**Kick-off: active rear door cooler for server racks**

Data-centre operators are filling racks faster than their halls can be cooled. They need an active rear door cooler: a door on the back of the rack whose fans draw the servers' exhaust through a chilled-water coil and return it to the aisle at room temperature. Plan for 600 a year.

- **Cooling:** 25 kW continuous, air in at 39 °C and out at 24 °C or less. Water is 12 °C, 70 l/min, with 1 bar to spend. Working pressure is 16 bar; the walls must hold three times that. The loop is copper, silver braze and stainless steel, and no other metal may touch the water.
- **Fan failure:** keep two thirds of the duty with one fan stopped. Change it from the aisle while the rest run.
- **Rack:** rear face 800 mm wide, from 100 to 2,100 mm above the floor. M6 threads lie 386 mm each side of centre, at heights of 275, 825, 1,375 and 1,925 mm.
- **Row:** identical coolers stand side by side at 800 mm pitch. The door opens at least 90° to a stop, with water connected. It projects 400 mm at most from the rack.
- **Handling:** 200 N at the handle, against the open stop or pulling on the locked door. Floors vary by ±4 mm. Dry mass 160 kg at most.
- **Services:** 230 V by C14 inlet, 600 W at most; RJ45; G1 1/4 flat-sealing water unions; hoses 54 mm over their lagging, from under the floor.
- **Safety:** IP20 from the aisle. Catch condensate. A leak must shut the supply and raise an alarm.
- **Cost:** €4,500 works cost, and €60,000 for tooling.

We have sheet-metal, machining, tube, welding, brazing, moulding, finishing and electronics shops. Suppliers offer castings, forgings, pressings, extrusions, rubber, composites and standard components.

The designer's answer:

**How much air, and how many fans**

The air has to give up 25 kW while it falls 15 K: 25,000 / (1.2 × 1,005 × 15) = 1.38 m³/s, or about 5,000 m³/h. I aim for 6,000 m³/h, which carries 30 kW.

The failed-fan rule sets the number of fans. Two large fans leave half the air when one stops. Three leave two thirds at best, with nothing for leakage. Four leave three quarters, so I take four 350 mm impellers at 440 mm pitch, which also covers the height of the coil evenly. Each motor takes 130 W, 520 W together, and the screen, valve and sensors add about 12 W.

Each fan gets its own compartment, divided by a baffle under it. Otherwise a stopped fan would be an open hole through which its neighbours draw aisle air.

**A door that can open in a row**

A plain box across the full width is the simplest shell, but it cannot open. At 345 mm deep its front corner lies 210 mm ahead of the hinge pin and would have to sweep through the next cooler. So the door is thin at its edges, steps out through a chamfer on each side, and is deep only over the fans, where the cover is about 415 mm wide. At 95° its chamfer passes the neighbour's by about 4 mm, and there a slotted stay stops it.

The hinge pins stand 13 mm inside the rack's edge. The heel of the door sweeps a radius of 12.9 mm, so it stays within the 800 mm, but only just.

The frame is four folded 2 mm sheets, 120 mm deep, with a rim that presses 2.5 mm into 8 mm foam on the door. It takes the eight rack screws and stands on two levelling feet. The shell is two folded wings joined by caps, baffles and a shelf.

The stop sizes the hinge side. A push of 200 N at the handle, 761 mm from the pins, meets a stay whose pull acts 149 mm from them: 200 × 761 / 149 = 1,020 N. The stay sits above the top hinge, so that hinge takes about 1.1 kN if the middle one does nothing. I estimate 240 MPa in the wing's flange, too much for mild sheet. The hinge wing is therefore 2 mm S355, while the lock wing stays at 1.5 mm DC01.

A sprung castor toward the free edge carries 200 to 600 N and follows the floor by 5 mm each way. A rigid one would lift the door and strain its hinges on a high spot, and hang idle over a low one.

**A coil with dry aluminium**

Aluminium microchannel is light, but the water would touch it, and the brief rules that out. Copper hairpins in collared plate fins are the usual answer, but they need a fin press and its die. For 600 coils a year I would rather not put the tooling budget there.

Instead, copper hairpins, 12 × 0.6 mm, are expanded into hollow aluminium extrusions, with folded fins 0.2 mm thick at 1.5 mm pitch brazed between them. The main tooling is one extrusion die. The 45 spreaders hold 45 × 515 × 315 mm³ of metal: 20 kg in aluminium, 65 kg in copper. The second would put the cooler near 186 kg.

The coil is 1,740 × 515 × 76 mm, built as three cores so that each is a manageable stack for the furnace. Nine circuits of five hairpins run in parallel. At 70 l/min the water moves at 1.4 m/s in the 10.8 mm bores.

The headers, 35 × 1.5 mm copper, stand on the hinge side. On the free side a hose would have to follow a chord of about 1 m as the door swings; here the farther coupling is 193 mm from the pins and moves about 285 mm. The hoses turn in swivels and only bend. Dry-break couplings let the door be parted from the water, and their opposite sexes prevent crossed hoses.

A stainless tray lies under the fins, bends and headers. Most cold parts outside it are lagged. A leak cord passes the coupling jackets and lies along the sump; when it is wet, the controller shuts the valve in the supply.

**Closing two metres of foam**

One latch at mid-height would let the foam push the ends of the door out. The handle therefore turns a cam with a tongue for the middle and two rods for the ends. The rods travel 18.6 mm and withdraw 5 mm clear of their keepers. Bevelled rods and a ramp in the rim's slot each catch a door standing 5 mm out and draw it in. The keepers give each rod 3 mm to each side, because a welded frame and a welded door will not agree closely.

**Making 600**

Nearly all the structure is laser-cut, folded, welded and powder-coated, which needs no dedicated tools. Flanges stay long enough to fold and screw holes stay clear of bends. But for the coil's fins, every cut edge that a hand can meet, in use or in service, is broken by 0.25 mm: sheets are brushed before they are folded, and small pieces are tumbled before they are welded. The fins, at 0.2 mm, are too thin for that and stay sharp, so work at the coil's open face needs gloves. The cover has 917 slots in two sizes, which suits a turret punch. Inlet rings are spun, so their profile only widens. The impeller is the one piece worth a mould, at 2,400 a year; its blades do not overlap, so two plates open straight. Hairpins and headers are bent over a mandrel.

I buy motors, handle, castor, valve, couplings, sensors, power supply and touchscreen. Captive screws hold the cover, the fans and the door.

**Order of assembly**

1. Weld and coat the frame, shell, cover and fan panel.
2. Braze the cores, weld on the end plates, expand the hairpins, braze bends and headers, and test for leaks. Then put on the lagging.
3. Fit hinges, lock, foam and castor to the shell.
4. Set in the tray and then the coil from the rack side; add the port bracket, valve and couplings.
5. Fit the electrics, fan panel and fans, then hang the cover.
6. Bolt the frame to the rack and fit the keepers. Hoist the door by two M10 eye bolts, screw on its hinges, fit the stay and connect the water.

**Check against the brief**

- **25 kW, 24 °C out:** to be tested. I estimate 30 kW at 6,000 m³/h. The fans should give 5,850 m³/h or more, less at most 3 % for the ring beside each motor: 5,850 × 0.97 = 5,670 m³/h, where 25 kW needs 5,000.
- **Water loss under 1 bar:** to be tested; estimate 0.45 bar.
- **Three times 16 bar:** missed at the headers' caps; the rest to be tested. At 4.8 MPa the plain header wall sees 4.8 × 16.75 / 1.5 = 54 MPa and the hairpins 46 MPa. Brazing leaves the copper soft: it breaks at about 220 MPa but can yield at 50, so how far the walls stretch has to be worked out. The caps, flat and 2 mm thick, see 0.75 × 4.8 × (16 / 2)² = 230 MPa and must be thicker or domed. The drilled holes, the bends and the PN40 valve and couplings need the proof test.
- **Wetted metals:** met; copper, silver braze and stainless steel.
- **Two thirds with a fan stopped:** to be tested. I expect three quarters, less what passes the 14 mm gap between baffles and fins. There is no flap on a stopped fan.
- **Fan change while running:** met. Undo two captive cover screws, unplug, and undo four captive fan screws. With the cover off, the guard's spiral alone would leave up to 12 mm beside the motor, enough for a finger. The carrier's middle ring therefore reaches 6 mm past the motor all round, which leaves 6 mm and covers about 3 % of the fan's opening.
- **Rack fit:** met on the given screws, but missed in width. At 800 mm pitch an 800 mm frame leaves nothing for tolerance and paint, so it must be made narrower.
- **Opening:** to be tested. The stop stands at 95°, but the 4 mm to the neighbour is nominal, and scatter in the welded doors and their hanging can use it up. That scatter has to be summed; a stop nearer 90° would widen the gap.
- **Projection:** met; 351 mm over the touchscreen, of 400.
- **200 N at the handle:** to be tested. On the stop, 240 MPa is an estimate. On the locked door the worst piece I find is a keeper, at about 230 MPa in S355 if it takes the whole pull. The foam's push comes on top and has to be worked out: beyond about 100 N on one keeper, that piece must be thicker. The hinge upright bears the hinge's pull in DC01, and still needs its own sum.
- **Floor ±4 mm:** met; the castor has ±5 mm.
- **Mass:** met; 141.0 kg dry, of 160.
- **Power:** met; about 530 W, of 600.
- **Connections:** met; C14, RJ45 and G1 1/4, with room for two 54 mm hoses.
- **IP20:** met with the cover on; its slots are 9 mm high, under the 12.5 mm that IP20 allows.
- **Condensate:** missed. The tray and lagging deal with most of it. The front strips of the coil's end plates stand 36 mm ahead of the tray, and the supply header's vent and the drain valve reach 17 and 12 mm behind it, so foam tape covers the strips and foam caps cover the valves. The end plates' rear flanges, the strips' 2 mm ends, and the port bracket with the tops of the ports still stand bare outside the tray. Their lagging has to be worked out: it must pass the flanges' screws and air probes, fit the 4 mm between flange and bracket, and let the bracket clear the frame. The level sump also keeps a film of water, which must not set off the leak cord and shut the supply; to be tested.
- **Leak:** missed. Behind the valve, the supply shuts and the alarm sounds; response to be tested. The valve sits behind the supply coupling, so it cannot stop a leak at that coupling or in its hose. The return has no valve, so the site's return pressure can still feed a leak. The valve must move to the site's end of the supply hose, a stainless check valve must guard that of the return, and the leak cord must reach both. Still to be worked out are how the two valves are held under the floor, how the lead and the cord get there past the hinges, and the water loss with the check valve in the loop.
- **Cost and tooling:** not costed, so neither €4,500 nor €60,000 is shown to be kept. Folded sheet, the extruded spreaders and a single mould serve them, but parts and tools must be priced before release.

**Open points**

The model that follows lacks the cures for these, and each holds up its release:

- the drips that still fall outside the tray
- the leaks that the valve cannot stop
- the headers' flat caps
- the frame's full 800 mm width

design.py (build123d, millimetres) builds the pieces and their assembly, and ends with product, the parts list, where each made piece names the folder of its shop programs. Its other words: bodies: what moves as one, the first standing still; joins: how the copies of a body hold; joints: a tree, each at 0 in the pose drawn; after: joints that move first; holds_by: the pair that keeps a setting, or hand, or load; stops: copies that meet at the end of a range; loops: pins that close a linkage; cables: drawn only; order: each copy with the way it comes from, and how far; show: about six seconds of the product at work; stands: false if it is held, hung or bolted down; mounted: what a wall, door or bench holds; along: threaded on before the wire is fixed; part_of: the larger machine; yearly: how many are made in a year; spec: the ratings, loads, sizes and flows of such a product; turn: leaves its place by turning; tools: tool points with their payload. Part 1 of 3:

FILE: design.py
"""Active rear door cooler for a 42U rack, 800 wide. The rack's rear face is y = 0; the aisle lies toward -y."""
from math import atan2, cos, degrees, radians, sin, tan

from build123d import *


# Frame
WIDTH, HEIGHT, SILL = 800, 2000, 100
TOP, EDGE = SILL + HEIGHT, WIDTH / 2
FRAME_T, FRAME_Y = 2, -120  # sheet and depth
RIM_X, RIM_Y, RIM_Z, RAIL_LIP = 351, -138, 17, 30  # the rim that presses into the gasket
RACK_BOLTS = [(x, SILL + 175 + 550 * k) for x in (-386, 386) for k in range(4)]
FOOT_X, FOOT_Y, FOOT_D = 355, -100, 82
PLATE_T, PLATE_FRONT, WELD_NUT_H = 4, FOOT_Y - FRAME_Y - FRAME_T, 8  # nut plates for the feet, the stay and the lifting eyes
HOSE_D, HOSE_AT, HOSE_SLOT, HOSE_X = 54, (-283, -45), (128, 70), (29, -29)  # lagged hoses; their slot passes a coupling
GASKET_W, GASKET_T, SQUEEZE = 14, 8, 2.5

# Door shell; outlines run along the middle of the sheet
T, FOLD_R = 1.5, 3
HINGE_WING_T, HINGE_FOLD_R = 2, 3.5  # the hinge wing bears the door's weight and the stay's pull
DOOR_EDGE = EDGE - 3  # the heel swings inside the rack's own width
FACE_Y, RETURN_Y = -145, -127
SEAL_Y = FACE_Y + T
FLANK_X, FLANK_Y, FRONT_X, FRONT_Y, WALL_X, WALL_Y = 336, -190, 280, -235, 209.5, -302
BULGE = [(FLANK_X, FLANK_Y), (FRONT_X, FRONT_Y), (WALL_X, FRONT_Y)]
PANEL_Y, PANEL_W, PANEL_SCREW_X = -285, 414, 180
NOSE_W, NOSE_Y, CAP_LIP = 220, -328, 28  # the caps' ledge under the cover
BAFFLE_RISE, TAB_W, TAB_H = 12, 30, 24
SHELF_LOOM_X, LOOM_X, CLIP_X, LOOM_Y, LOOM_D = -110, -198, -222, -221, 28  # grommets and clips keep the harness outside the blades
EYE_X, EYE_Y = 228, FRONT_Y + T / 2 + PLATE_FRONT  # M10 sockets for the eye bolts that the door is hoisted by

# Cover
COVER_X, COVER_Y, COVER_RETURN_Y = 207, -345, -286.5
FACET_X, FACET_ANGLE, FACET_R = 95, 20, 6
FACET_L = (COVER_X - FACET_X) / cos(radians(FACET_ANGLE))
CORNER_Y = COVER_Y + T / 2 + (COVER_X - FACET_X) * tan(radians(FACET_ANGLE))
SLOT_L, SIDE_SLOT_L, SLOT_H, BAR = 55, 50, 9, 3.5
SLOT_ROWS = [78 + (SLOT_H + BAR) * k for k in range(137)]
SCREEN_Z, SCREEN_BAND, SCREEN_HOLE = 1471, 93, (172, 118)
CENTRE_ROWS = [z for z in SLOT_ROWS if abs(SILL + z - SCREEN_Z) > SCREEN_BAND - 1]
COVER_PEGS, COVER_SCREWS = [[(-x, -315), (x, -315)] for x in (80, 40)]
PEG_D, CAPTIVE_D, KNURL = 6, 8, 0.1  # pointed pegs and captive screws hold the cover and the fans

# Fans
FAN_PITCH = 440
LEVELS = [148 + FAN_PITCH * k for k in range(5)]
FANS = [z + FAN_PITCH / 2 for z in LEVELS[:-1]]
BAFFLES = [z + BAFFLE_RISE for z in LEVELS[:-1]]
IMPELLER_D, BLADES, BLADE_T, CAMBER, HUB_H, HUB_WALL = 350, 5, 3, 0.3, 44, 3
ROOT_R = 1.6  # half the mean wall, at the blades' roots and inside the hub
BLADE = [(38, 0, 42, 30), (110, 8, 104, 34), (190, 34, 150, 26)]  # radius, sweep, chord, rise
RING_D, RING_HOLE, RING_T, RING_L, RING_FLARE, RING_MOUTH, RING_LIP = 360, 354, 1, 42, 14, 80, 2
CARRIER_T, CARRIER_R, PEG_R, MOTOR_PCD, ROTOR_PCD = 5, 215, 197, 112, 58
MOTOR_D, MOTOR_FLANGE, ROTOR_D, ROTOR_END = 132, 6, 92, -52
HUB_PLATE_D, HUB_PLATE_HOLE = 76, 36
HUB_R, SKIRT_T, HUB_DRAFT = ROTOR_D / 2 + 0.3, 4, HUB_H * tan(radians(0.6))  # once screwed to its rotor, the impeller is balanced with it by clips
GUARD_WIRE, GUARD_PITCH = 2.5, 10
GUARD_RADII = [72 + GUARD_PITCH / 2 * k for k in range(23)]

# Coil: nine circuits of five copper hairpins, each rising from the supply header to the return header; the aluminium stays dry
COIL_X, COIL_Y, COIL_Z, COIL_D = 15, -142, 164, 76
FIN_H, FIN_T, FIN_PITCH, FIN_WALLS = 23, 0.2, 1.5, 344
FIN_SPAN = (FIN_WALLS - 1) * FIN_PITCH + FIN_T
SPREADERS, SPREADER_H, SPREADER_WALL, SIDE_T = 15, 14, 1.2, 1
TUBE_D, TUBE_WALL, TUBE_PITCH, ROW, CIRCUIT = 12, 0.6, FIN_H + SPREADER_H, 20, 5
CORE_H = 2 * SIDE_T + FIN_H + SPREADERS * TUBE_PITCH
CORES = [COIL_Z + CORE_H * k for k in range(3)]
COIL_H = len(CORES) * CORE_H
TUBE_Z = [core + SIDE_T + FIN_H + SPREADER_H / 2 + TUBE_PITCH * k for core in CORES for k in range(SPREADERS)]
HEADER_X, PIPE_D, PIPE_WALL, PIPE_R, HEADER_FOOT = -307, 35, 1.5, 60, 29
PIPE_BORE, TUBE_BORE = PIPE_D - 2 * PIPE_WALL, TUBE_D - 2 * TUBE_WALL
HAIRPIN_X, LEG_X, LEAD_X = COIL_X + FIN_SPAN / 2 + 6, COIL_X - FIN_SPAN / 2 - 19, HEADER_X + PIPE_BORE / 2 - 3  # the bend's start; the ends of a leg, and of one that enters a header
SOCKET, BEND_SOCKET, BRAZE_PLAY, CORE_VALVE_D, DRAIN_Z = 10, 7, 0.1, 8, 185
HEADERS = {"supply": (COIL_Y + ROW, 1925, 42, TUBE_Z[::CIRCUIT]), "return": (COIL_Y - ROW, 1975, 90, TUBE_Z[CIRCUIT - 1::CIRCUIT])}  # y, height and turn of the bend, tubes
END_T, END_FLANGE, END_TAB, MOUNT_Y, MOUNT_IN, MOUNT_OUT, MOUNT_SLOT = 2, 32, 28, -92, 19, 16, (14, 10)  # the slots take up the welded shell's scatter
MOUNT_X, MOUNT_Z = [COIL_X + side * (FIN_SPAN / 2 + MOUNT_IN) for side in (-1, 1)], (COIL_Z - MOUNT_OUT, COIL_Z + COIL_H + MOUNT_OUT)
COIL_WASHER_T = 3  # DIN 7349: it bridges a slot
PROBE_Z = (550, -550)  # from the coil's middle
G_THREAD, G_PITCH, PORT_L, PORT_HEX, PORT_AF, UNION_GAP = 41.91, 2.309, 36, 14, 50, 1.6  # ISO 228 G1 1/4, flat-sealing
PORT_OUTLINE = [(G_THREAD / 2 - 1.7, PORT_L), (G_THREAD / 2, PORT_L - 1.7), (G_THREAD / 2, PORT_HEX + 5), (19.2, PORT_HEX + 5), (19.2, PORT_HEX)]
PORT_Z, PORT_PLATE_Z, PORT_SCREWS = 1886, 1877, (-165, -115)
PORT_AT = [(HEADER_X + 2 * PIPE_R * cos(radians(turn)), y + 2 * PIPE_R * sin(radians(turn))) for y, _, turn, _ in HEADERS.values()]
VALVE_L, COUPLING_L, TAIL_L, TAPE_T, JACKET_D, JACKET_T = 110, 88, 45, 5, 57, 9
STRIP_W, STRIP_Y = 40, -206  # foam tape on the end plates' front strips, which stand ahead of the tray

# Condensate tray: a sump on the door's floor, and an apron that slopes to it from above the frame's rim
TRAY_W, TRAY_T, TRAY_FRONT, APRON_Z, APRON_FALL = 656, 2, -192, 132, 3
TRAY_FLOOR, TRAY_STEP, TRAY_REAR = SILL + T + TRAY_T / 2, FACE_Y - TRAY_T / 2, MOUNT_Y - TRAY_T / 2
TRAY_LINE = [(TRAY_FRONT, COIL_Z), (TRAY_FRONT, TRAY_FLOOR), (TRAY_STEP, TRAY_FLOOR), (TRAY_STEP, APRON_Z), (TRAY_REAR, APRON_Z + APRON_FALL), (TRAY_REAR, COIL_Z)]
SUMP_Y = (TRAY_FRONT + TRAY_STEP) / 2
TRAY_STUDS, STUB_AT, STUB_D, STUB_L = [(-120, SUMP_Y), (120, SUMP_Y)], (-280, SUMP_Y), 12, 22

# Hinges, stay and lock
HINGE_X, HINGE_Y, HINGES, SWING = -387, -134.5, (300, 1100, 1900), 95  # the stay stops the door short of the next cooler in the row
BLOCK_H, BLOCK_L, KNUCKLE_R = 20, 27, 7.5
LEAF_W, LEAF_L, LEAF_T, LEAF_SCREWS = 16, 100, 8, (-38, 38)
LEAF_X = HINGE_X + BLOCK_L - LEAF_W / 2
HINGE_BOLTS = [(LEAF_X, z + BLOCK_H / 2 + dz) for z in HINGES for dz in LEAF_SCREWS]
HINGE_SCREW_L, HINGE_THREAD, WAIST_D = 25, 10, 5.5  # DIN 7964 M8, tightened to 14 N m
SLEEVE_D, SLEEVE_LIP, SLEEVE_L = 16, 4, HINGE_SCREW_L - FRAME_T - LEAF_T
PIN_D, BUSH_D, BUSH_L, BUSH_FLANGE, LUG_T, LUG_GAP = 8, 10, 9.5, 1, 4, 2  # ISO 3547 flanged bush
PIN_GRIP = BLOCK_H + BUSH_FLANGE + LUG_GAP + 2 * LUG_T + 0.5
PIN_OUTLINE = [(3.4, -PIN_GRIP - 3), (3.97, -PIN_GRIP - 2.4), (3.97, 0), (6.5, 0), (6.5, 2.5)]
PIN_GROOVE = (6, -PIN_GRIP - 0.8, -PIN_GRIP)  # for a DIN 6799 6 clip
STAY_ROOT, STAY_PIN, STAY_W, STAY_T, STAY_SLOT, STAY_LIFT = Vector(-200, -165), Vector(70, -94), 30, 3, 13.3, 2.5  # it pivots on the door, and slides on the frame's pin
STAY_RING_H = 1  # a ring bites on each screw's shoulder under the washer, and keeps both on the stay
HINGE_AXIS = Axis((HINGE_X, HINGE_Y, 0), (0, 0, -1))
STAY_SHUT = (STAY_PIN - STAY_ROOT).length
STAY_OPEN = ((Pos(STAY_ROOT) * Vertex()).rotate(HINGE_AXIS, SWING).center() - STAY_PIN).length
LOCK_X, LOCK_Z, LOCK_SCREWS = 374, 1145, (18, -128)
LEVER_PIVOT, KEY_Y = 15.5, -104
CRANK, CRANK_TILT, TONGUE, TONGUE_W, CAM_T, SQUARE = 14, 25, 27, 24, 3, 8
ROD_W, ROD_T, ROD_L = 10, 6, 900
RIM_SLOT, RIM_CAP_WALL, RIM_CAP_DEPTH = (-21, 16), 1.5, 8
LEAD_IN, ROD_BEVEL = 2 * SQUEEZE, 28  # ramps that draw the door onto its gasket
ROD_Y = (SEAL_Y + FRAME_Y) / 2
CAM_Y = ROD_Y + ROD_T / 2
KEEPER_Z, GUIDE_Z, KEEPER_HOLES = 899, 882, [(-7.5, -14), (7.5, -14)]  # from the spindle
KEEPER_PLAY = 3  # on each side of a rod: it takes up the scatter in the widths of the welded door and frame
KEEPER_BOLTS = [(LOCK_X + x, LOCK_Z + way * (KEEPER_Z - z)) for way in (1, -1) for x, z in KEEPER_HOLES]
ROD_LEAN = degrees(atan2(CRANK * sin(radians(CRANK_TILT)), GUIDE_Z - CRANK * cos(radians(CRANK_TILT))))

# Castor
CASTOR_X, CASTOR_Y, CASTOR_H, CASTOR_PLATE, WHEEL_D, TRAIL, BRACKET_T = 232, -195, 67, 62, 50, 20, 3
CASTOR_BOLTS = [(x, y) for x in (-20, 20) for y in (-20, 20)]
CAN_D, CASTOR_TRAVEL = 26, 5  # its spring lets it follow the floor by this much each way

# Electrics
BOX_W, BOX_Y, BOX_SCREWS = 340, -203, [(x, z) for x in (-190, 190) for z in (25, 160)]
SHELF_Z = LEVELS[-1] + 1
PANEL_BOLTS = [(x, z - BAFFLE_RISE) for z in BAFFLES + [SHELF_Z] for x in (-PANEL_SCREW_X, PANEL_SCREW_X)]
BOX_Z = SHELF_Z + T
BOX_H = TOP - T - BOX_Z
BOARD_AT, BOARD_W, BOARD_H, BOARD_T, STANDOFF = (95, 95), 120, 90, 1.6, 8
BOARD_HOLES = [(x * (BOARD_W / 2 - 5), y * (BOARD_H / 2 - 5)) for x in (-1, 0, 1) for y in (-1, 1)]
BOARD_PLUGS = {"24 V": (-53, 12), "valve": (-22, 38), "leak cord": (-36, 38), "upper probe": (12, 38), "lower probe": (26, 38), "water probe": (40, 38),
               "screen": (-47, -38), "humidity": (-32, -38), "pressure": (-17, -38), **{f"fan {k + 1}": (7.5 + 11.5 * k, -38) for k in range(4)}}  # pin 1 of each
SUPPLY_AT, SUPPLY_EARS, TERMINALS_AT, TERMINAL_EARS, EARTH_AT = (-30, 100), 108, (-122, 85), 56, (-150, 30)
UNIT_SCREWS = [(x, z + k * ears / 2) for (x, z), ears in ((SUPPLY_AT, SUPPLY_EARS), (TERMINALS_AT, TERMINAL_EARS)) for k in (-1, 1)]
BOX_GROMMET = (20, 22)
INLET_AT, INLET_HOLE, NETWORK_AT, NETWORK_HOLE = (-125, -248), (47, 28), (-70, -258), (15, 17)
CORD_TIES = [(-290, -195), (-250, -40)]  # the cords are tied to door and frame beside the hinge
BOND_X, BOND_Y = -300, (-165, -70)  # studs for the earth braid from door to frame
HUMIDITY_AT, HUMIDITY_EARS = (27, LEVELS[2]), [(-48, -14), (48, -14)]
PRESSURE_AT, PRESSURE_EARS = (88, LEVELS[1]), [(36, -34), (36, 34)]
SENSOR_BOLTS = [(at[0] + x, at[1] + y) for at, ears in ((HUMIDITY_AT, HUMIDITY_EARS), (PRESSURE_AT, PRESSURE_EARS)) for x, y in ears]
PLUG_D, PLUGS = 16, [(-45, LEVELS[1] - 12), (-75, LEVELS[1] + 28), (45, LEVELS[3] - 12), (75, LEVELS[3] + 28), (-120, LEVELS[3] - 12)]
SIGNAL_D, SIGNAL_PLUGS = 12, [(x + (30 if x > 0 else -30), z) for x, z in PLUGS[:4]]
GROMMET_D, PANEL_GROMMETS = 12, [(-114, LEVELS[2] - 26), (-80, LEVELS[2]), (-10, LEVELS[1] - 8)]

EDGE_BREAK = 0.25  # on every cut edge that a hand meets, but for the coil's thin fins: sheets are brushed, small pieces tumbled; it is drawn on most long sheets
CLEAR = {5: 6, 6: 7.5, 8: 10, 10: 10.2}
STAR_T = 0.6  # DIN 6798 toothed washers bite through the paint, and earth the panel and the lid
CLINCH = {3: (4.2, 6.3, 1.5), 5: (6.4, 8.7, 2), 6: (8.7, 11, 4)}  # shank, body, height
UP = (Align.CENTER, Align.CENTER, Align.MIN)
CUT = Mode.SUBTRACT
FRONT, REAR, UNDER = Rot(90, 0, 0), Rot(-90, 0, 0), Rot(180, 0, 0)  # a piece's z toward the aisle, the rack, the floor


def both(points):
    """A right-hand outline and its mirror image."""
    return [*points, *[(-x, y) for x, y in reversed(points)]]


def ring(radius, count=4, start=45):
    return [(radius * cos(radians(start + 360 * k / count)), radius * sin(radians(start + 360 * k / count))) for k in range(count)]


def folded(points, t, radii=()):
    """Section of a sheet folded along these points; the inside radii are one thickness unless given."""
    with BuildSketch() as section:
        with BuildLine():
            FilletPolyline(points, radius=[r + t / 2 for r in radii] or 1.5 * t)
        trace(line_width=t)
    return section.sketch


def flange(start, end, height, t=T, up=True):
    """Folds a flange on the right of the edge from start to end of a plate that lies on z = 0."""
    along = Vector(end) - Vector(start)
    plane = Plane(start, x_dir=(along.Y, -along.X, 0), z_dir=-along)
    extrude(plane * folded([(0, t / 2), (1.5 * t, t / 2), (1.5 * t, height if up else t - height)], t), amount=-along.length)


def holes(plane, points, d, depth=8):
    """Holes through the wall that lies in a plane."""
    with Locations(plane), Locations(*points):
        Cylinder(d / 2, 2 * depth, mode=CUT)


def slots(plane, points):
    """Upright slots for the coil's screws, through the wall that lies in a plane."""
    with BuildSketch(plane) as openings, Locations(*points):
        SlotOverall(*MOUNT_SLOT, rotation=90)
    return extrude(openings.sketch, amount=4, both=True, mode=Mode.PRIVATE)


def broken(sheet, t, edge):
    """Breaks both sides of a sheet's cut edges, but for its round holes; with no edge it stays as cut."""
    def across(line):
        return abs(line.length - t) < 0.001
    cuts = [face for face in sheet.faces() if len(face.edges()) > 3 and any(map(across, face.edges()))]
    return sheet.chamfer(edge, None, [line for face in cuts for line in face.edges() if not across(line)]) if edge else sheet


def turned(*profile):
    """A piece turned about z from its (radius, z) profile."""
    with BuildPart() as piece:
        with BuildSketch(Plane.XZ):
            Polygon(*profile, align=None)
        revolve(axis=Axis.Z)
    return piece.part


def upright_at(y):
    return Plane.XZ.offset(-y)


# ---- Frame

def upright(side):
    m = FRAME_T / 2
    line = [(RIM_X - m, -m), (EDGE - m, -m), (EDGE - m, FRAME_Y + m), (RIM_X, FRAME_Y + m), (RIM_X, RIM_Y)]
    with BuildPart() as piece:
        extrude(folded([(side * x, y) for x, y in line], FRAME_T), amount=HEIGHT, dir=(0, 0, 1))
        holes(upright_at(0), [(x, z - SILL) for x, z in RACK_BOLTS], CLEAR[6])
        if side < 0:
            holes(upright_at(FRAME_Y), [(x, z - SILL) for x, z in HINGE_BOLTS], CLEAR[8])
        else:
            low, high = RIM_SLOT
            with BuildSketch(Plane.YZ.offset(RIM_X)), Locations((CAM_Y - 0.1, LOCK_Z - SILL)):
                Polygon((0, high), (0, 1), (-LEAD_IN, -13), (-LEAD_IN, low), (CAM_T + 1, low), (CAM_T + 1, high), align=None)
            extrude(amount=FRAME_T, both=True, mode=CUT)  # the cam's tongue rides up this slot's ramp
            holes(upright_at(FRAME_Y), [(x, z - SILL) for x, z in KEEPER_BOLTS], CLEAR[5])
    return piece.part


def make_hinge_upright(edge=EDGE_BREAK):
    return broken(upright(-1), FRAME_T, edge)


def make_lock_upright(edge=EDGE_BREAK):
    return broken(upright(1), FRAME_T, edge)


def rail(up):
    """Its web lies on z = 0, and reaches into the uprights."""
    m, way, span = FRAME_T / 2, 1 if up else -1, RIM_X - FRAME_T / 2
    line = [(-m, m + way * (RAIL_LIP - m)), (-m, m), (FRAME_Y + m, m), (FRAME_Y + m, m + way * (RIM_Z - m)), (RIM_Y, m + way * (RIM_Z - m))]
    with BuildPart() as piece:
        extrude(Plane.YZ * folded(line, FRAME_T), amount=span, both=True)
        with Locations((0, FRAME_Y / 2)):
            Box(WIDTH - 2 * FRAME_T, -FRAME_Y - 5 * FRAME_T, FRAME_T, align=UP)
    return piece.part


def make_top_rail(edge=EDGE_BREAK):
    with BuildPart() as piece:
        add(rail(False))
        holes(Plane.XY, [STAY_PIN], CLEAR[10])
        holes(Plane.XY, [(BOND_X, BOND_Y[1])], 6)
    return broken(piece.part, FRAME_T, edge)


def make_bottom_rail(edge=EDGE_BREAK):
    with BuildPart() as piece:
        add(rail(True))
        holes(Plane.XY, [(-FOOT_X, FOOT_Y), (FOOT_X, FOOT_Y)], 12.5)
        with BuildSketch(), Locations(HOSE_AT):
            SlotOverall(*HOSE_SLOT)
        extrude(amount=FRAME_T, mode=CUT)
    return broken(piece.part, FRAME_T, edge)


def make_nut_plate():
    """Spreads the load of a weld nut; under a foot it fills the corner of the upright."""
    side = EDGE - FRAME_T - FOOT_X
    with BuildPart() as piece:
        with BuildSketch() as plan:
            Polygon((1, -PLATE_FRONT), (side, -PLATE_FRONT), (side, 22), (-14, 10), (-14, -8), align=None)
            fillet(plan.vertices(), 3)
        extrude(amount=PLATE_T)
        holes(Plane.XY, [(0, 0)], 10.5)
    return piece.part


def make_rim_cap():
    """Shuts the tongue's slot against the rack's air; its open face lies on z = 0."""
    length, width = RIM_SLOT[1] - RIM_SLOT[0], LEAD_IN + CAM_T + 1
    with BuildPart() as piece:
        with BuildSketch():
            RectangleRounded(length + 8, width + 2 * RIM_CAP_WALL, 2)
        extrude(amount=RIM_CAP_DEPTH + RIM_CAP_WALL)
        Box(length, width, RIM_CAP_DEPTH, align=UP, mode=CUT)
    return piece.part


def gasket(length):
    with BuildPart() as piece:
        Box(GASKET_W, GASKET_T, length, align=(Align.CENTER, Align.MIN, Align.CENTER))
    return piece.part


def make_side_gasket():
    return gasket(HEIGHT - 4)


def make_end_gasket():
    return gasket(2 * RIM_X - GASKET_W)


def make_coil_gasket():
    return gasket(COIL_H)

# ---- Door shell

def wing(side, t, radius):
    """A thicker sheet grows outward, so that the door's inside is the same on both sides."""
    out = (t - T) / 2
    line = [(DOOR_EDGE - T / 2, RETURN_Y), (DOOR_EDGE - T / 2, FACE_Y + T / 2), (FLANK_X, FACE_Y + T / 2), *BULGE, (WALL_X, WALL_Y)]
    with BuildPart() as piece:
        extrude(folded([(side * (x + out), y - out) for x, y in line], t, [radius] * 5), amount=HEIGHT, dir=(0, 0, 1))
        if side > 0:
            holes(upright_at(FACE_Y), [(LOCK_X, LOCK_Z - SILL)], 16)
            holes(upright_at(FACE_Y), [(LOCK_X, LOCK_Z - SILL + z) for z in LOCK_SCREWS], CLEAR[5])
    return piece.part


def make_hinge_wing(edge=EDGE_BREAK):
    return broken(wing(-1, HINGE_WING_T, HINGE_FOLD_R), HINGE_WING_T, edge)


def make_lock_wing(edge=EDGE_BREAK):
    return broken(wing(1, T, FOLD_R), T, edge)


def deck(front):
    """The plan of the door's inside, from the bend of a flange in the gasket's plane to y = front."""
    with BuildSketch() as plan:
        Polygon(*both([(FLANK_X, SEAL_Y - 1.5 * T), *BULGE, (WALL_X, front - T / 2)])[::-1], align=None)
        offset(amount=-T / 2, kind=Kind.INTERSECTION)
        fillet([v for v in plan.vertices() if FRONT_Y < v.Y < FLANK_Y + T], FOLD_R + 1)
    return plan.sketch

def cap(up):
    with BuildPart() as piece:
        with BuildSketch():
            add(deck(COVER_RETURN_Y + 1))
            with Locations((0, NOSE_Y)):
                RectangleRounded(NOSE_W, 60, 8, align=(Align.CENTER, Align.MIN))
        extrude(amount=T)
        flange((FLANK_X - T / 2, SEAL_Y - 2 * T), (T / 2 - FLANK_X, SEAL_Y - 2 * T), CAP_LIP, up=up)
        holes(Plane.XY, COVER_PEGS, PEG_D)
    return piece.part


def make_top_cap(edge=EDGE_BREAK):
    with BuildPart() as piece:
        add(cap(False))
        holes(Plane.XY, COVER_SCREWS, CLINCH[5][0])
        holes(Plane.XY, [STAY_ROOT, (-EYE_X, EYE_Y), (EYE_X, EYE_Y)], CLEAR[10])
        holes(Plane.XY, [(BOND_X, BOND_Y[0])], 6)
        for at, size in (INLET_AT, INLET_HOLE), (NETWORK_AT, NETWORK_HOLE):
            with Locations(at):
                Box(*size, 4 * T, mode=CUT)
    return broken(piece.part, T, edge)


def make_bottom_cap(edge=EDGE_BREAK):
    with BuildPart() as piece:
        add(cap(True))
        holes(Plane.XY, TRAY_STUDS, CLEAR[6])
        holes(Plane.XY, [STUB_AT], STUB_D + 6)
    return broken(piece.part, T, edge)


def panel_tabs():
    """Two tabs, folded down, carry the fan panel."""
    for x in -PANEL_SCREW_X, PANEL_SCREW_X:
        flange((x - TAB_W / 2, PANEL_Y + 3 * T), (x + TAB_W / 2, PANEL_Y + 3 * T), TAB_H, up=False)
        holes(upright_at(PANEL_Y), [(x, -BAFFLE_RISE)], CLINCH[5][0])


def make_baffle():
    with BuildPart() as piece:
        with BuildSketch():
            add(deck(PANEL_Y + 3 * T))
            with Locations((COIL_X, TRAY_FRONT - TRAY_T)):
                Rectangle(FIN_SPAN - GASKET_W, 200, align=(Align.CENTER, Align.MAX), mode=Mode.INTERSECT)
        extrude(amount=T)
        panel_tabs()
        holes(Plane.XY, [(LOOM_X, LOOM_Y)], LOOM_D)
    return piece.part


def make_shelf():
    """It roofs the coil, and is cut away round the headers."""
    left, right, rear = MOUNT_X[0] - 12, MOUNT_X[1] + 12, MOUNT_Y - 2 * T
    with BuildPart() as piece:
        with BuildSketch():
            add(deck(PANEL_Y + 3 * T))
            Polygon((left, FLANK_Y), (right, FLANK_Y), (right, rear), (left, rear), align=None)
            with Locations((left, COIL_Y - ROW - PIPE_D / 2 - 4)):
                RectangleRounded(100, 150, 10, align=(Align.MAX, Align.MIN), mode=CUT)
        extrude(amount=T)
        panel_tabs()
        flange((right, rear), (left, rear), TAB_H)
        holes(Plane.XY, [(SHELF_LOOM_X, LOOM_Y)], LOOM_D)
        holes(upright_at(MOUNT_Y), [(x, MOUNT_Z[1] - SHELF_Z) for x in (*MOUNT_X, *PORT_SCREWS)], CLINCH[6][0])
    return piece.part


def make_castor_bracket():
    """Its legs stand under the wing's front and the cap's flange."""
    t, high = BRACKET_T, SILL - CASTOR_H
    front, rear = FRONT_Y + (T + t) / 2 - CASTOR_Y, SEAL_Y - 2 * T - t / 2 - CASTOR_Y
    with BuildPart() as piece:
        extrude(Plane.YZ * folded([(rear, high), (rear, t / 2), (front, t / 2), (front, high)], t), amount=CASTOR_PLATE / 2, both=True)
        holes(Plane.XY, CASTOR_BOLTS, CLINCH[6][0])
        holes(Plane.XY, [(0, 0)], CAN_D + 2)
    return piece.part


# ---- Hinges, stay and lock

def make_hinge_block():
    back = FRAME_Y - LEAF_T - HINGE_Y
    with BuildPart() as piece:
        with BuildSketch() as plan:
            Circle(KNUCKLE_R)
            Polygon((0, -KNUCKLE_R), (BLOCK_L, -KNUCKLE_R), (BLOCK_L, back), (0, back), align=None)
            fillet(plan.vertices().filter_by_position(Axis.X, 1, BLOCK_L), 1.5)
        extrude(amount=BLOCK_H)
        holes(Plane.XY, [(0, 0)], BUSH_D, BLOCK_H)
    return piece.part


def make_hinge_leaf():
    with BuildPart() as piece:
        with BuildSketch():
            RectangleRounded(LEAF_W, LEAF_L, 2)
        extrude(amount=LEAF_T)
        holes(Plane.XY, [(0, y) for y in LEAF_SCREWS], 8, LEAF_T)  # M8
    return piece.part


def make_hinge_sleeve():
    """Keeps a hinge screw on the frame: undone, the screw's thread draws back into the bore, and stops under the tapped lip."""
    with BuildPart() as piece:
        Cylinder(SLEEVE_D / 2, SLEEVE_L, align=UP)
        holes(Plane.XY, [(0, 0)], CLEAR[8], SLEEVE_L - SLEEVE_LIP)
        holes(Plane.XY, [(0, 0)], 8, SLEEVE_L)  # M8
    return piece.part


def make_hinge_lug():
    left, front = T - DOOR_EDGE - HINGE_X, SEAL_Y - HINGE_Y
    with BuildPart() as piece:
        with BuildSketch() as plan:
            Polygon((left, front), (BLOCK_L, front), (BLOCK_L, -2), (13, 1), (5, 9), (left, 9), align=None)
            fillet(plan.vertices(), FOLD_R + 0.5)
            Circle(PIN_D / 2 + 0.15, mode=CUT)
        extrude(amount=LUG_T)
    return piece.part


def make_hinge_pin():
    d, low, high = PIN_GROOVE
    r = PIN_OUTLINE[1][0]
    return turned((0, PIN_OUTLINE[0][1]), *PIN_OUTLINE[:2], (r, low), (d / 2, low), (d / 2, high), (r, high), *PIN_OUTLINE[2:], (0, PIN_OUTLINE[-1][1]))


def make_stay(edge=EDGE_BREAK):
    with BuildPart() as piece:
        with BuildSketch():
            with Locations((STAY_OPEN / 2, 0)):
                SlotCenterToCenter(STAY_OPEN + 4, STAY_W)
            with Locations(((STAY_SHUT - 6 + STAY_OPEN - 0.1) / 2, 0)):
                SlotCenterToCenter(STAY_OPEN - 0.1 - STAY_SHUT + 6, STAY_SLOT, mode=CUT)
            Circle(STAY_SLOT / 2, mode=CUT)
        extrude(amount=STAY_T)
    return broken(piece.part, STAY_T, edge)


def make_cam():
    with BuildPart() as piece:
        with BuildSketch():
            SlotCenterToCenter(2 * CRANK, ROD_W + 2, rotation=90 + CRANK_TILT)
            with Locations((4 - TONGUE / 2, 0)):
                RectangleRounded(TONGUE + 8, TONGUE_W, 4)
            Rectangle(SQUARE + 0.2, SQUARE + 0.2, mode=CUT)
            with Locations(ring(CRANK, 2, 90 + CRANK_TILT)):
                Circle(2.9, mode=CUT)
        extrude(amount=CAM_T)
    return piece.part


def make_lock_rod(bevelled=True):
    with BuildPart() as piece:
        with BuildSketch():
            Polygon(*both([(ROD_W / 2, 0), (ROD_W / 2, ROD_L - 5), (ROD_W / 2 - 3, ROD_L)]), align=None)
            Circle(ROD_W / 2)
            Circle(2, mode=CUT)  # M4
        extrude(amount=ROD_T)
        if bevelled:
            split(bisect_by=Plane(Pos(0, ROD_L, ROD_T - LEAD_IN) * Rot(-ROD_BEVEL, 0, 0)), keep=Keep.BOTTOM)
    return piece.part


def rod_bracket(width, gap):
    """Its foot lies on y = 0. The gasket holds the rod against the far edge of its slot, which is width by gap."""
    with BuildPart() as piece:
        extrude(Plane.YZ * folded([(FRAME_T / 2, -22), (FRAME_T / 2, -FRAME_T / 2), (21, -FRAME_T / 2)], FRAME_T), amount=15, both=True)
        with Locations((0, FRAME_Y - ROD_Y + ROD_T / 2 + 0.1)):
            Box(width, gap, 6 * FRAME_T, align=(Align.CENTER, Align.MAX, Align.CENTER), mode=CUT)
        holes(upright_at(0), KEEPER_HOLES, CLINCH[5][0])  # for clinch nuts, or plug welds
    return piece.part


def make_rod_guide():
    return rod_bracket(ROD_W + 1.5, ROD_T + 0.6)


def make_keeper():
    """Its slot runs on through the bend, so that the rod's tip finds it however hard the door is pushed."""
    return rod_bracket(ROD_W + 2 * KEEPER_PLAY, 3 * ROD_T)


# ---- Coil

def make_fin_strip():
    upper, lower = [], []
    for k in range(FIN_WALLS):
        x, way = k * FIN_PITCH, (-1) ** k
        foot = 0 if k in (0, FIN_WALLS - 1) else FIN_T
        upper += [(x - way * FIN_T / 2, foot), (x - way * FIN_T / 2, FIN_H)][::way]
        lower += [(x + way * FIN_T / 2, 0), (x + way * FIN_T / 2, FIN_H - FIN_T)][::way]
    with BuildPart() as piece:
        extrude(Plane.XZ * Face(Wire.make_polygon(lower + upper[::-1])), amount=COIL_D, dir=(0, 1, 0))
    return piece.part


def spreader_section():
    with BuildSketch() as section:
        RectangleRounded(COIL_D, SPREADER_H, 2)
        offset(amount=-SPREADER_WALL, mode=CUT)
        with Locations((-ROW, 0), (ROW, 0)):
            Rectangle(TUBE_D + 2 * SPREADER_WALL, SPREADER_H)
            Circle(TUBE_D / 2, mode=CUT)
    return section.sketch


def make_spreader():
    with BuildPart() as piece:
        extrude(Plane.YZ * spreader_section(), amount=FIN_SPAN / 2, both=True)
    return piece.part


def make_side_plate(edge=EDGE_BREAK):
    with BuildPart() as piece:
        Box(FIN_SPAN, COIL_D, SIDE_T, align=UP)
    return broken(piece.part, SIDE_T, edge)


def make_end_plate():
    """Its x points to the rack and its z away from the fins. Its front edge presses into a gasket, and its foot stands on the tray."""
    front, rear = FRONT_Y + T / 2 + GASKET_T - SQUEEZE - COIL_Y, MOUNT_Y - COIL_Y
    face = Plane((rear, 0, MOUNT_IN), (0, 0, -1), (1, 0, 0))
    with BuildPart() as piece:
        with BuildSketch():
            with Locations((front, 0)):
                Rectangle(rear - END_T - front, COIL_H, align=(Align.MIN, Align.CENTER))
            with GridLocations(0, CORE_H, 1, len(CORES)):
                RectangleRounded(2 * ROW + TUBE_D + 6, (SPREADERS - 1) * TUBE_PITCH + TUBE_D + 10, 6, mode=CUT)
        extrude(amount=END_T)
        flange((rear - END_T, -COIL_H / 2), (rear - END_T, COIL_H / 2), END_FLANGE, END_T)
        with BuildSketch(face):
            RectangleRounded(2 * (END_FLANGE - MOUNT_IN), COIL_H + 2 * END_TAB, 4)
        extrude(amount=END_T)
        add(slots(face, [(0, way * (COIL_H / 2 + MOUNT_OUT)) for way in (-1, 1)]), mode=CUT)
        holes(face, [(0, z) for z in PROBE_Z], CLINCH[5][0])
    return piece.part


def u_tube(d, bore, run, radius, leg):
    """It rises along z to the origin, turns over toward +x and comes down again."""
    with BuildPart() as piece:
        with BuildLine(Plane.XZ):
            start = Line((0, -run), (0, 0))
            bend = JernArc(start @ 1, start % 1, radius, -180)
            Line(bend @ 1, (2 * radius, -leg))
        with BuildSketch(Plane.XY.offset(-run)):
            Circle(d / 2)
            Circle(bore / 2, mode=CUT)
        sweep()
    return piece.part


def make_hairpin(end=LEG_X):
    """It is laced in 0.3 undersize and expanded with a bullet; it is drawn as expanded"""
    return u_tube(TUBE_D, TUBE_BORE, HAIRPIN_X - end, ROW, HAIRPIN_X - LEG_X)


def make_lead_hairpin():
    return make_hairpin(LEAD_X)


def header_sizes(name):
    """Run, radius and leg of a header, from its foot to its port."""
    _, top, _, tubes = HEADERS[name]
    return top - tubes[0] + HEADER_FOOT, PIPE_R, top - PORT_Z + SOCKET


def header(name):
    """Its holes for the hairpins face +x, and its vent is at the crown."""
    _, top, turn, tubes = HEADERS[name]
    with BuildPart() as piece:
        add(Rot(0, 0, turn) * u_tube(PIPE_D, PIPE_BORE, *header_sizes(name)))
        holes(Plane.YZ.offset(PIPE_D / 2), [(0, z - top) for z in tubes], TUBE_D + BRAZE_PLAY)
        holes(Plane.XY.offset(PIPE_R + PIPE_D / 2), ring(PIPE_R, 1, turn), CORE_VALVE_D + BRAZE_PLAY)
    return piece.part


def make_supply_header():
    with BuildPart() as piece:
        add(header("supply"))
        holes(upright_at(PIPE_D / 2), [(0, DRAIN_Z - HEADERS["supply"][1])], CORE_VALVE_D + BRAZE_PLAY)
    return piece.part


def make_return_header():
    return header("return")


def make_water_port():
    socket = (PIPE_D + BRAZE_PLAY) / 2
    with BuildPart() as piece:
        with BuildSketch():
            RegularPolygon(PORT_AF / 2, 6, major_radius=False)
        extrude(amount=PORT_L)
        add(turned((socket, 0), (socket, SOCKET), (PIPE_BORE / 2, SOCKET), (PIPE_BORE / 2, PORT_L), *PORT_OUTLINE, (PORT_AF, PORT_HEX), (PORT_AF, 0)), mode=Mode.INTERSECT)
    return piece.part


def make_port_bracket():
    """Holds the ports' hexagons against the spanner and the hoses' pull."""
    t, left, right = BRACKET_T, HEADER_X - 35, PORT_SCREWS[1] + 15
    front, rear = MOUNT_Y + 2 * t, PORT_AT[0][1] + 32
    with BuildPart() as piece:
        with BuildSketch() as plan:
            Polygon((left, front), (right, front), (right, front + 15), (PORT_AT[0][0] + 30, rear), (left, rear), align=None)
            fillet([v for v in plan.vertices() if v.X < right - 1], 5)
            with Locations(PORT_AT):
                RegularPolygon(PORT_AF / 2 + 0.5, 6, major_radius=False, mode=CUT)
        extrude(amount=t)
        flange((PORT_SCREWS[0] - 15, front), (right, front), MOUNT_Z[1] + 12 - PORT_PLATE_Z, t)
        add(slots(upright_at(MOUNT_Y), [(x, MOUNT_Z[1] - PORT_PLATE_Z) for x in PORT_SCREWS]), mode=CUT)
    return piece.part


def make_condensate_tray(edge=EDGE_BREAK):
    with BuildPart() as piece:
        extrude(Plane.YZ * folded(TRAY_LINE, TRAY_T), amount=TRAY_W / 2, both=True)
        holes(Plane.XY.offset(TRAY_FLOOR), [STUB_AT], STUB_D + 0.2)
        holes(upright_at(MOUNT_Y), [(x, MOUNT_Z[0]) for x in MOUNT_X], CLINCH[6][0])
    return broken(piece.part, TRAY_T, edge)


def make_tray_end():
    """Welded tight all round."""
    with BuildPart() as piece:
        with BuildSketch() as plate:
            Polygon(*TRAY_LINE, align=None)
            fillet(plate.vertices(), 1.5 * TRAY_T)
            offset(amount=TRAY_T / 2)
        extrude(amount=TRAY_T)
    return piece.part


def make_drain_stub():
    return drum(STUB_D, -STUB_L, 0, STUB_D - 2)


# ---- Fans; z points to the aisle, from the fan panel's face

def make_fan_panel(edge=EDGE_BREAK):
    low, high = SILL + T + 1, BOX_Z
    with BuildPart() as piece:
        with Locations((0, low)):
            Box(PANEL_W, high - low, T, align=(Align.CENTER, Align.MIN, Align.MAX))
        holes(Plane.XY, [(0, z) for z in FANS], RING_HOLE)
        holes(Plane.XY, FAN_BOLTS + SENSOR_BOLTS, CLINCH[5][0])
        holes(Plane.XY, PANEL_BOLTS, CLEAR[5] + 1)
        holes(Plane.XY, FAN_PEGS, PEG_D)
        holes(Plane.XY, PLUGS, PLUG_D)
        holes(Plane.XY, SIGNAL_PLUGS, SIGNAL_D)
        holes(Plane.XY, PANEL_GROMMETS, GROMMET_D)
    return broken(piece.part, T, edge)


def make_inlet_ring():
    """Its z points to the coil."""
    r = RING_D / 2 + RING_T / 2
    with BuildPart() as piece:
        with BuildSketch(Plane.XZ):
            with BuildLine():
                land = Line((RING_HOLE / 2, -RING_T / 2), (RING_D / 2 - RING_LIP, -RING_T / 2))
                lip = JernArc(land @ 1, land % 1, RING_LIP + RING_T / 2, 90)
                throat = Line(lip @ 1, (r, RING_L - RING_FLARE))
                JernArc(throat @ 1, throat % 1, RING_FLARE, -RING_MOUTH)
            trace(line_width=RING_T)
        revolve(axis=Axis.Z)
    return piece.part


def make_fan_carrier(edge=EDGE_BREAK):
    with BuildPart() as piece:
        with BuildSketch():
            Circle(MOTOR_D / 2 + 6)  # reaches under the guard's first turn, so that no finger passes beside the motor
            for turn in 0, 90:
                SlotOverall(2 * GUARD_RADII[-1] + 16, 5, rotation=turn)
                SlotCenterToCenter(2 * CARRIER_R, CAPTIVE_D + 2 * CARRIER_T, rotation=turn + 45)
            Circle(ROTOR_D / 2 + 2, mode=CUT)
        extrude(amount=CARRIER_T)
        holes(Plane.XY, ring(CARRIER_R), CAPTIVE_D)
        holes(Plane.XY, ring(PEG_R)[:2], PEG_D + 0.6)
        holes(Plane.XY, ring(MOTOR_PCD / 2), 5)  # M5
    return broken(piece.part, CARRIER_T, edge)

def make_fan_guard():
    """A spiral of half turns, each wider than the last."""
    with BuildPart() as piece:
        with BuildLine():
            for k, radius in enumerate(GUARD_RADII):
                CenterArc((-(-1) ** k * GUARD_PITCH / 4, 0), radius, 180 * (k % 2), 180)
        with BuildSketch(Plane.XZ), Locations((GUARD_RADII[0] - GUARD_PITCH / 4, 0)):
            Circle(GUARD_WIRE / 2)
        sweep()
    return piece.part


def blade(lift, overhang=0, foot=None):
    """A cambered blade whose face is lifted by lift; with a foot, the wedge from that face down to z = foot."""
    with BuildPart() as piece:
        for radius, lead, chord, rise in BLADE:
            end, middle = 0.5 + overhang, HUB_H / 2 - 3 + lift
            low, high = [(lead + u * chord, middle + rise * (u + CAMBER * (0.25 - u * u))) for u in (-end, end)]
            back = [(y, z - 2 * lift) for y, z in (low, high)] if foot is None else [(low[0] - 1, foot), (high[0] + 3, foot)]
            with BuildSketch(Plane.YZ.offset(radius)):
                with BuildLine():
                    Bezier(low, (lead, middle + rise * CAMBER * (0.25 + end * end)), high)
                    Polyline(low, *back, high)
                make_face()
        loft()
    return piece.part


def under_blade():
    """What the mould's core fills under a blade. It stops at the skirt, whose draft is reversed here."""
    with BuildPart() as piece:
        add(blade(0, 0.03, -5))
        add(Rot(0, 0, 180) * turned((0, -HUB_H), (HUB_R + SKIRT_T - 2 * HUB_DRAFT, -HUB_H), (HUB_R + SKIRT_T, HUB_H), (0, HUB_H)), mode=CUT)
        fillet(piece.faces().filter_by(GeomType.CONE).edges().sort_by(SortBy.LENGTH)[-1], ROOT_R)
    return piece.part

def hub_bore():
    """The room for the rotor, and the screw holes."""
    with BuildPart() as piece:
        add(turned((0, 0), (HUB_R + HUB_DRAFT, 0), (HUB_R, HUB_H - HUB_WALL), (0, HUB_H - HUB_WALL)))
        fillet(piece.edges().sort_by(Axis.Z)[-1], ROOT_R)
        with Locations(ring(ROTOR_PCD / 2)):
            Cylinder(5.5 / 2, HUB_H, align=UP)
    return piece.part


def impeller_body():
    with BuildPart() as vane:
        add(blade(BLADE_T))
        add(turned((0, 0), (IMPELLER_D / 2, 0), (IMPELLER_D / 2 - HUB_DRAFT, HUB_H), (0, HUB_H)), mode=Mode.INTERSECT)
    with BuildPart() as piece:
        add(Rot(0, 0, 180) * turned((0, 0), (HUB_R + SKIRT_T + HUB_DRAFT, 0), (HUB_R + SKIRT_T, HUB_H), (0, HUB_H)))
        fillet(piece.edges().sort_by(Axis.Z)[-1], ROOT_R + HUB_WALL)
        with PolarLocations(0, BLADES):
            add(vane.part)
        skirt = piece.faces().filter_by(GeomType.CONE).sort_by(SortBy.AREA)[-1]
        roots = skirt.edges().filter_by(GeomType.BSPLINE).filter_by(lambda edge: edge.length > HUB_H)
        fillet(roots.sort_by(Axis.Z)[-BLADES:], ROOT_R)
    return piece.part


def make_impeller():
    """Its z points to the coil; the hub's skirt is a closed ring that carries the blades."""
    wedge = under_blade()
    with BuildPart() as piece:
        add(impeller_body())
        add(hub_bore(), mode=CUT)
        with PolarLocations(0, BLADES):
            add(wedge, mode=CUT)
    return piece.part


def make_hub_plate():
    """Spreads the screws' clamp over the plastic hub."""
    with BuildPart() as piece:
        with BuildSketch():
            Circle(HUB_PLATE_D / 2)
            Circle(HUB_PLATE_HOLE / 2, mode=CUT)
        extrude(amount=T)
        holes(Plane.XY, ring(ROTOR_PCD / 2), 5.5)
    return piece.part


# ---- Cover and control box

def cover_line():
    return both([(FACET_X, COVER_Y + T / 2), (COVER_X, CORNER_Y), (COVER_X, COVER_RETURN_Y)][::-1])


def perforated(faces, plane, openings, edge):
    """The cover's faces, with openings (x, z, length, height) through the facet that lies in a plane; their edges are broken on the aisle's side."""
    levels = [(edge, 0), (0, -edge), (0, -T)] if edge else [(0, 0), (0, -T)]
    cuts = [[[plane.from_local_coords((x + i * (length / 2 + grow), z + j * (height / 2 + grow), depth)) for i, j in both([(1, -1), (1, 1)])]
             for grow, depth in levels] for x, z, length, height in openings]
    walls = [Face(Wire.make_polygon([a[k - 1], a[k], b[k], b[k - 1]])) for cut in cuts for a, b in zip(cut, cut[1:]) for k in range(4)]
    sides = {k: ShapeList(faces).sort_by_distance(cuts[0][k][0])[0] for k in (0, -1)}
    pierced = [Face(side.outer_wire(), [Wire.make_polygon(cut[k]) for cut in cuts]) for k, side in sides.items()]
    return [face for face in faces if face not in sides.values()] + pierced + walls


def make_cover(edge=EDGE_BREAK):
    centre = [(k * (SLOT_L + BAR), z, SLOT_L, SLOT_H) for k in (-1, 0, 1) for z in CENTRE_ROWS] + [(0, SCREEN_Z - SILL, *SCREEN_HOLE)]
    sides = [(k * (SIDE_SLOT_L + BAR), z, SIDE_SLOT_L, SLOT_H) for k in (-0.5, 0.5) for z in SLOT_ROWS]
    with BuildPart() as folds:
        extrude(folded(cover_line(), T, [FOLD_R, FACET_R, FACET_R, FOLD_R]), amount=HEIGHT + T, dir=(0, 0, 1))
    faces = perforated(broken(folds.part, T, edge).faces(), upright_at(COVER_Y), centre, edge)
    for side in -1, 1:
        middle = Pos(side * (FACET_X + COVER_X) / 2, (COVER_Y + T / 2 + CORNER_Y) / 2) * Rot(0, 0, side * FACET_ANGLE)
        faces = perforated(faces, Plane(middle * FRONT).offset(T / 2), sides, edge)
    return Solid(Shell(faces))


def make_cover_cap():
    with BuildPart() as piece:
        with BuildSketch() as plan:
            Polygon(*[(x, y + T / 2 * (y == COVER_RETURN_Y)) for x, y in cover_line()][::-1], align=None)
            offset(amount=-T / 2, kind=Kind.INTERSECTION)
            fillet(plan.vertices(), FACET_R + 1)
        extrude(amount=T)
        holes(Plane.XY, COVER_PEGS, PEG_D + 1)
        holes(Plane.XY, COVER_SCREWS, CAPTIVE_D)
    return piece.part


def make_control_box():
    back, front = BOX_Y + T / 2, PANEL_Y + 1.5 * T
    with BuildPart() as piece:
        extrude(folded(both([(WALL_X - T / 2, front), (BOX_W / 2, front), (BOX_W / 2, back)]), T), amount=BOX_H, dir=(0, 0, 1))
        holes(upright_at(PANEL_Y), BOX_SCREWS, CLINCH[5][0])
        holes(upright_at(BOX_Y), [(BOARD_AT[0] + x, BOARD_AT[1] + y) for x, y in BOARD_HOLES], 4.2)
        holes(upright_at(BOX_Y), UNIT_SCREWS, CLINCH[3][0])
        holes(upright_at(BOX_Y), [EARTH_AT], 6)
        holes(upright_at(BOX_Y), [BOX_GROMMET], LOOM_D)
    return piece.part


def make_control_lid():
    with BuildPart() as piece:
        with BuildSketch(), Locations((0, BOX_H / 2)):
            RectangleRounded(PANEL_W, BOX_H - 2, 3)
        extrude(amount=T)
        holes(Plane.XY, BOX_SCREWS, CLEAR[5])
    return piece.part


def make_controller_board():
    with BuildPart() as piece:
        with BuildSketch():
            Rectangle(BOARD_W, BOARD_H)
        extrude(amount=BOARD_T)
        holes(Plane.XY, BOARD_HOLES, 3.2)
    return piece.part


# ---- Bought parts, modelled simply

def drum(d, low, high, bore=0):
    return turned((bore / 2, low), (d / 2, low), (d / 2, high), (bore / 2, high))


def hexagon(af, low, high, bore=0):
    with BuildPart() as piece:
        with BuildSketch(Plane.XY.offset(low)):
            RegularPolygon(af / 2, 6, major_radius=False)
            if bore:
                Circle(bore / 2, mode=CUT)
        extrude(amount=high - low)
    return piece.part


def block(length, width, low, high, radius=0, at=(0, 0)):
    with BuildPart() as piece:
        with BuildSketch(Plane.XY.offset(low)), Locations(at):
            RectangleRounded(length, width, radius) if radius else Rectangle(length, width)
        extrude(amount=high - low)
    return piece.part


def screw(d, length, head_d, head_h, crown, key):
    head = [(head_d / 2, 0), (head_d / 2, 0.2 * head_h), ((2 * head_d + crown) / 6, 0.6 * head_h), (crown / 2, head_h), (0, head_h)]
    return turned((0, -length), (d / 2, -length), (d / 2, 0), *head) - hexagon(key, head_h / 3, head_h)


def shoulder_screw(d, thread, shoulder_d, shoulder, head_d, head_h):
    """DIN 923; z = 0 is the shoulder's seat."""
    top = shoulder + head_h
    return drum(d, -thread, 0) + drum(shoulder_d, 0, shoulder) + drum(head_d, shoulder, top) - block(head_d, d / 4, top - head_h / 2, top)


def captive_screw(length):
    """M5 panel screw in its knurled retainer; z = 0 is the sheet's outer face."""
    return drum(5, -length, 0) + drum(CAPTIVE_D + KNURL, -1.4, 0) + drum(12, 0, 7) - hexagon(3, 4, 7)


def make_hinge_screw():
    """DIN 7964: a socket head, a waisted shank, and a short M8 thread at the tip."""
    return drum(8, -HINGE_SCREW_L, HINGE_THREAD - HINGE_SCREW_L) + drum(WAIST_D, -HINGE_SCREW_L, 0) + drum(13, 0, 8) - hexagon(6, 4, 8)


def peg(length):
    """Self-clinching pilot pin; z = 0 is the sheet's far face. The groove in its knurled collar, into which the sheet flows, is left out"""
    return drum(PEG_D + 2, -0.5, 0) + drum(PEG_D + KNURL, 0, T) + turned((0, 0), (PEG_D / 2, 0), (PEG_D / 2, length - 4), (0.75, length), (0, length))


def connector(hole):
    return drum(hole + 3, 0, 22) + drum(hole - 0.2, -18, 0) + drum(hole + 0.8, -T - 2, -T - 0.1)


def clinch_nut(d):
    shank, body, height = CLINCH[d]
    return drum(shank, -0.9, 0, d) + drum(body, 0, height, d)


def grommet(hole, bore, t):
    return drum(hole, 0, t, bore) + drum(hole + 3, -2, 0, bore) + drum(hole + 2, t, t + 2, bore)


def make_hose_grommet():
    with BuildPart() as piece:
        for lip, low, high in (3, -2, 0), (0, 0, FRAME_T), (2, FRAME_T, FRAME_T + 2):
            with BuildSketch(Plane.XY.offset(low)):
                SlotOverall(*[side + lip for side in HOSE_SLOT])
            extrude(amount=high - low)
        holes(Plane.XY, [(x, 0) for x in HOSE_X], HOSE_D + 2)
    return piece.part


def make_cable_clip():
    """Self-adhesive; its base lies on z = 0, and the harness runs along y."""
    eye = Pos(0, 0, LOOM_Y - FRONT_Y - T / 2) * FRONT
    return block(22, 25, 0, 2, 2) + eye * drum(26, -6, 6, 22) - block(4, 14, 20, 30)


def make_foot():
    return turned((0, 0), (FOOT_D / 2, 0), (FOOT_D / 2, 6), (34, 17), (22, 29), (10, 36), (0, 36))


def make_castor():
    """Plate with its spring can, stem, fork and wheel, at half travel; the plate's top is z = 0."""
    axle = Pos(0, -TRAIL, WHEEL_D / 2 - CASTOR_H) * Rot(0, 90, 0)
    with BuildPart() as plate:
        add([block(CASTOR_PLATE, CASTOR_PLATE, -3, 0, 6), drum(CAN_D, 0, 28)])
        add([drum(12.2, -3, 10), drum(18, 10, 14 + 2 * CASTOR_TRAVEL)], mode=CUT)
        holes(Plane.XY, CASTOR_BOLTS, 6.6)
    stem = drum(17, 10 + CASTOR_TRAVEL, 14 + CASTOR_TRAVEL) + drum(12, -9, 10 + CASTOR_TRAVEL) + drum(36, -12, -9) + drum(10, -15, -12) + drum(16, -16.5, -15)
    with BuildPart() as fork:
        with BuildSketch(Plane.YZ) as cheek:
            Polygon((17, -13), (-21, -13), (-TRAIL - 9, -50), (-TRAIL + 8, -50), align=None)
            fillet(cheek.vertices().group_by(Axis.Y)[0], 6)
        extrude(amount=14, both=True)
        add(block(23, 80, -60, -15), mode=CUT)
        add([drum(42, -15, -12), axle * drum(6, -16, 16), axle * hexagon(10, 14, 18), axle * hexagon(10, -18, -14)])
        holes(Plane.XY, [(0, 0)], 10.2, 15)
    with BuildPart() as wheel:
        add(axle * drum(WHEEL_D, -10, 10, 6.2))
        fillet(wheel.edges().filter_by(GeomType.CIRCLE).sort_by(SortBy.RADIUS)[-2:], 5)
    return plate.part, stem, fork.part, wheel.part


def make_swing_handle():
    """Housing, spindle, lever and key cylinder; z = 0 is the door's face, and the spindle is the z axis."""
    with BuildPart() as housing:
        with BuildSketch(Plane.YZ):
            Polygon((-137, 0), (28, 0), (28, 8), (15, 18), (-125, 18), (-137, 12), align=None)
        extrude(amount=16, both=True)
        fillet(housing.edges().filter_by(Axis.Y).group_by(Axis.Z)[-1], 2.5)
        add([block(23, 133, 4, 20, 11, (0, -54.5)), drum(14.2, 0, 4)], mode=CUT)
        holes(Plane.XY, [(0, y) for y in LOCK_SCREWS], 5, 12)
    seat = FACE_Y - CAM_Y
    pivot = Pos(0, 0, LEVER_PIVOT) * Rot(0, 90, 0)
    spindle = drum(14, seat, 4) + drum(21, 4, 7) + block(8, 10, 7, LEVER_PIVOT) + pivot * drum(10, -4, 4) + pivot * drum(4, -9, 9)
    spindle += block(SQUARE, SQUARE, seat - CAM_T + 0.2, seat)
    with BuildPart() as lever:
        add(block(21, 130, 10, 23, 10, (0, -55)))
        fillet(lever.edges().group_by(Axis.Z)[-1], 3)
        add([block(8.4, 22, 9, 21, at=(0, 1)), pivot * drum(4.1, -11, 11), Pos(0, KEY_Y) * drum(13, 12, 23)], mode=CUT)
    key = Pos(0, KEY_Y) * (drum(13, 12, 24) - block(1.5, 7, 21, 24))
    return housing.part, spindle - drum(5, seat - CAM_T, seat + 10), lever.part, key
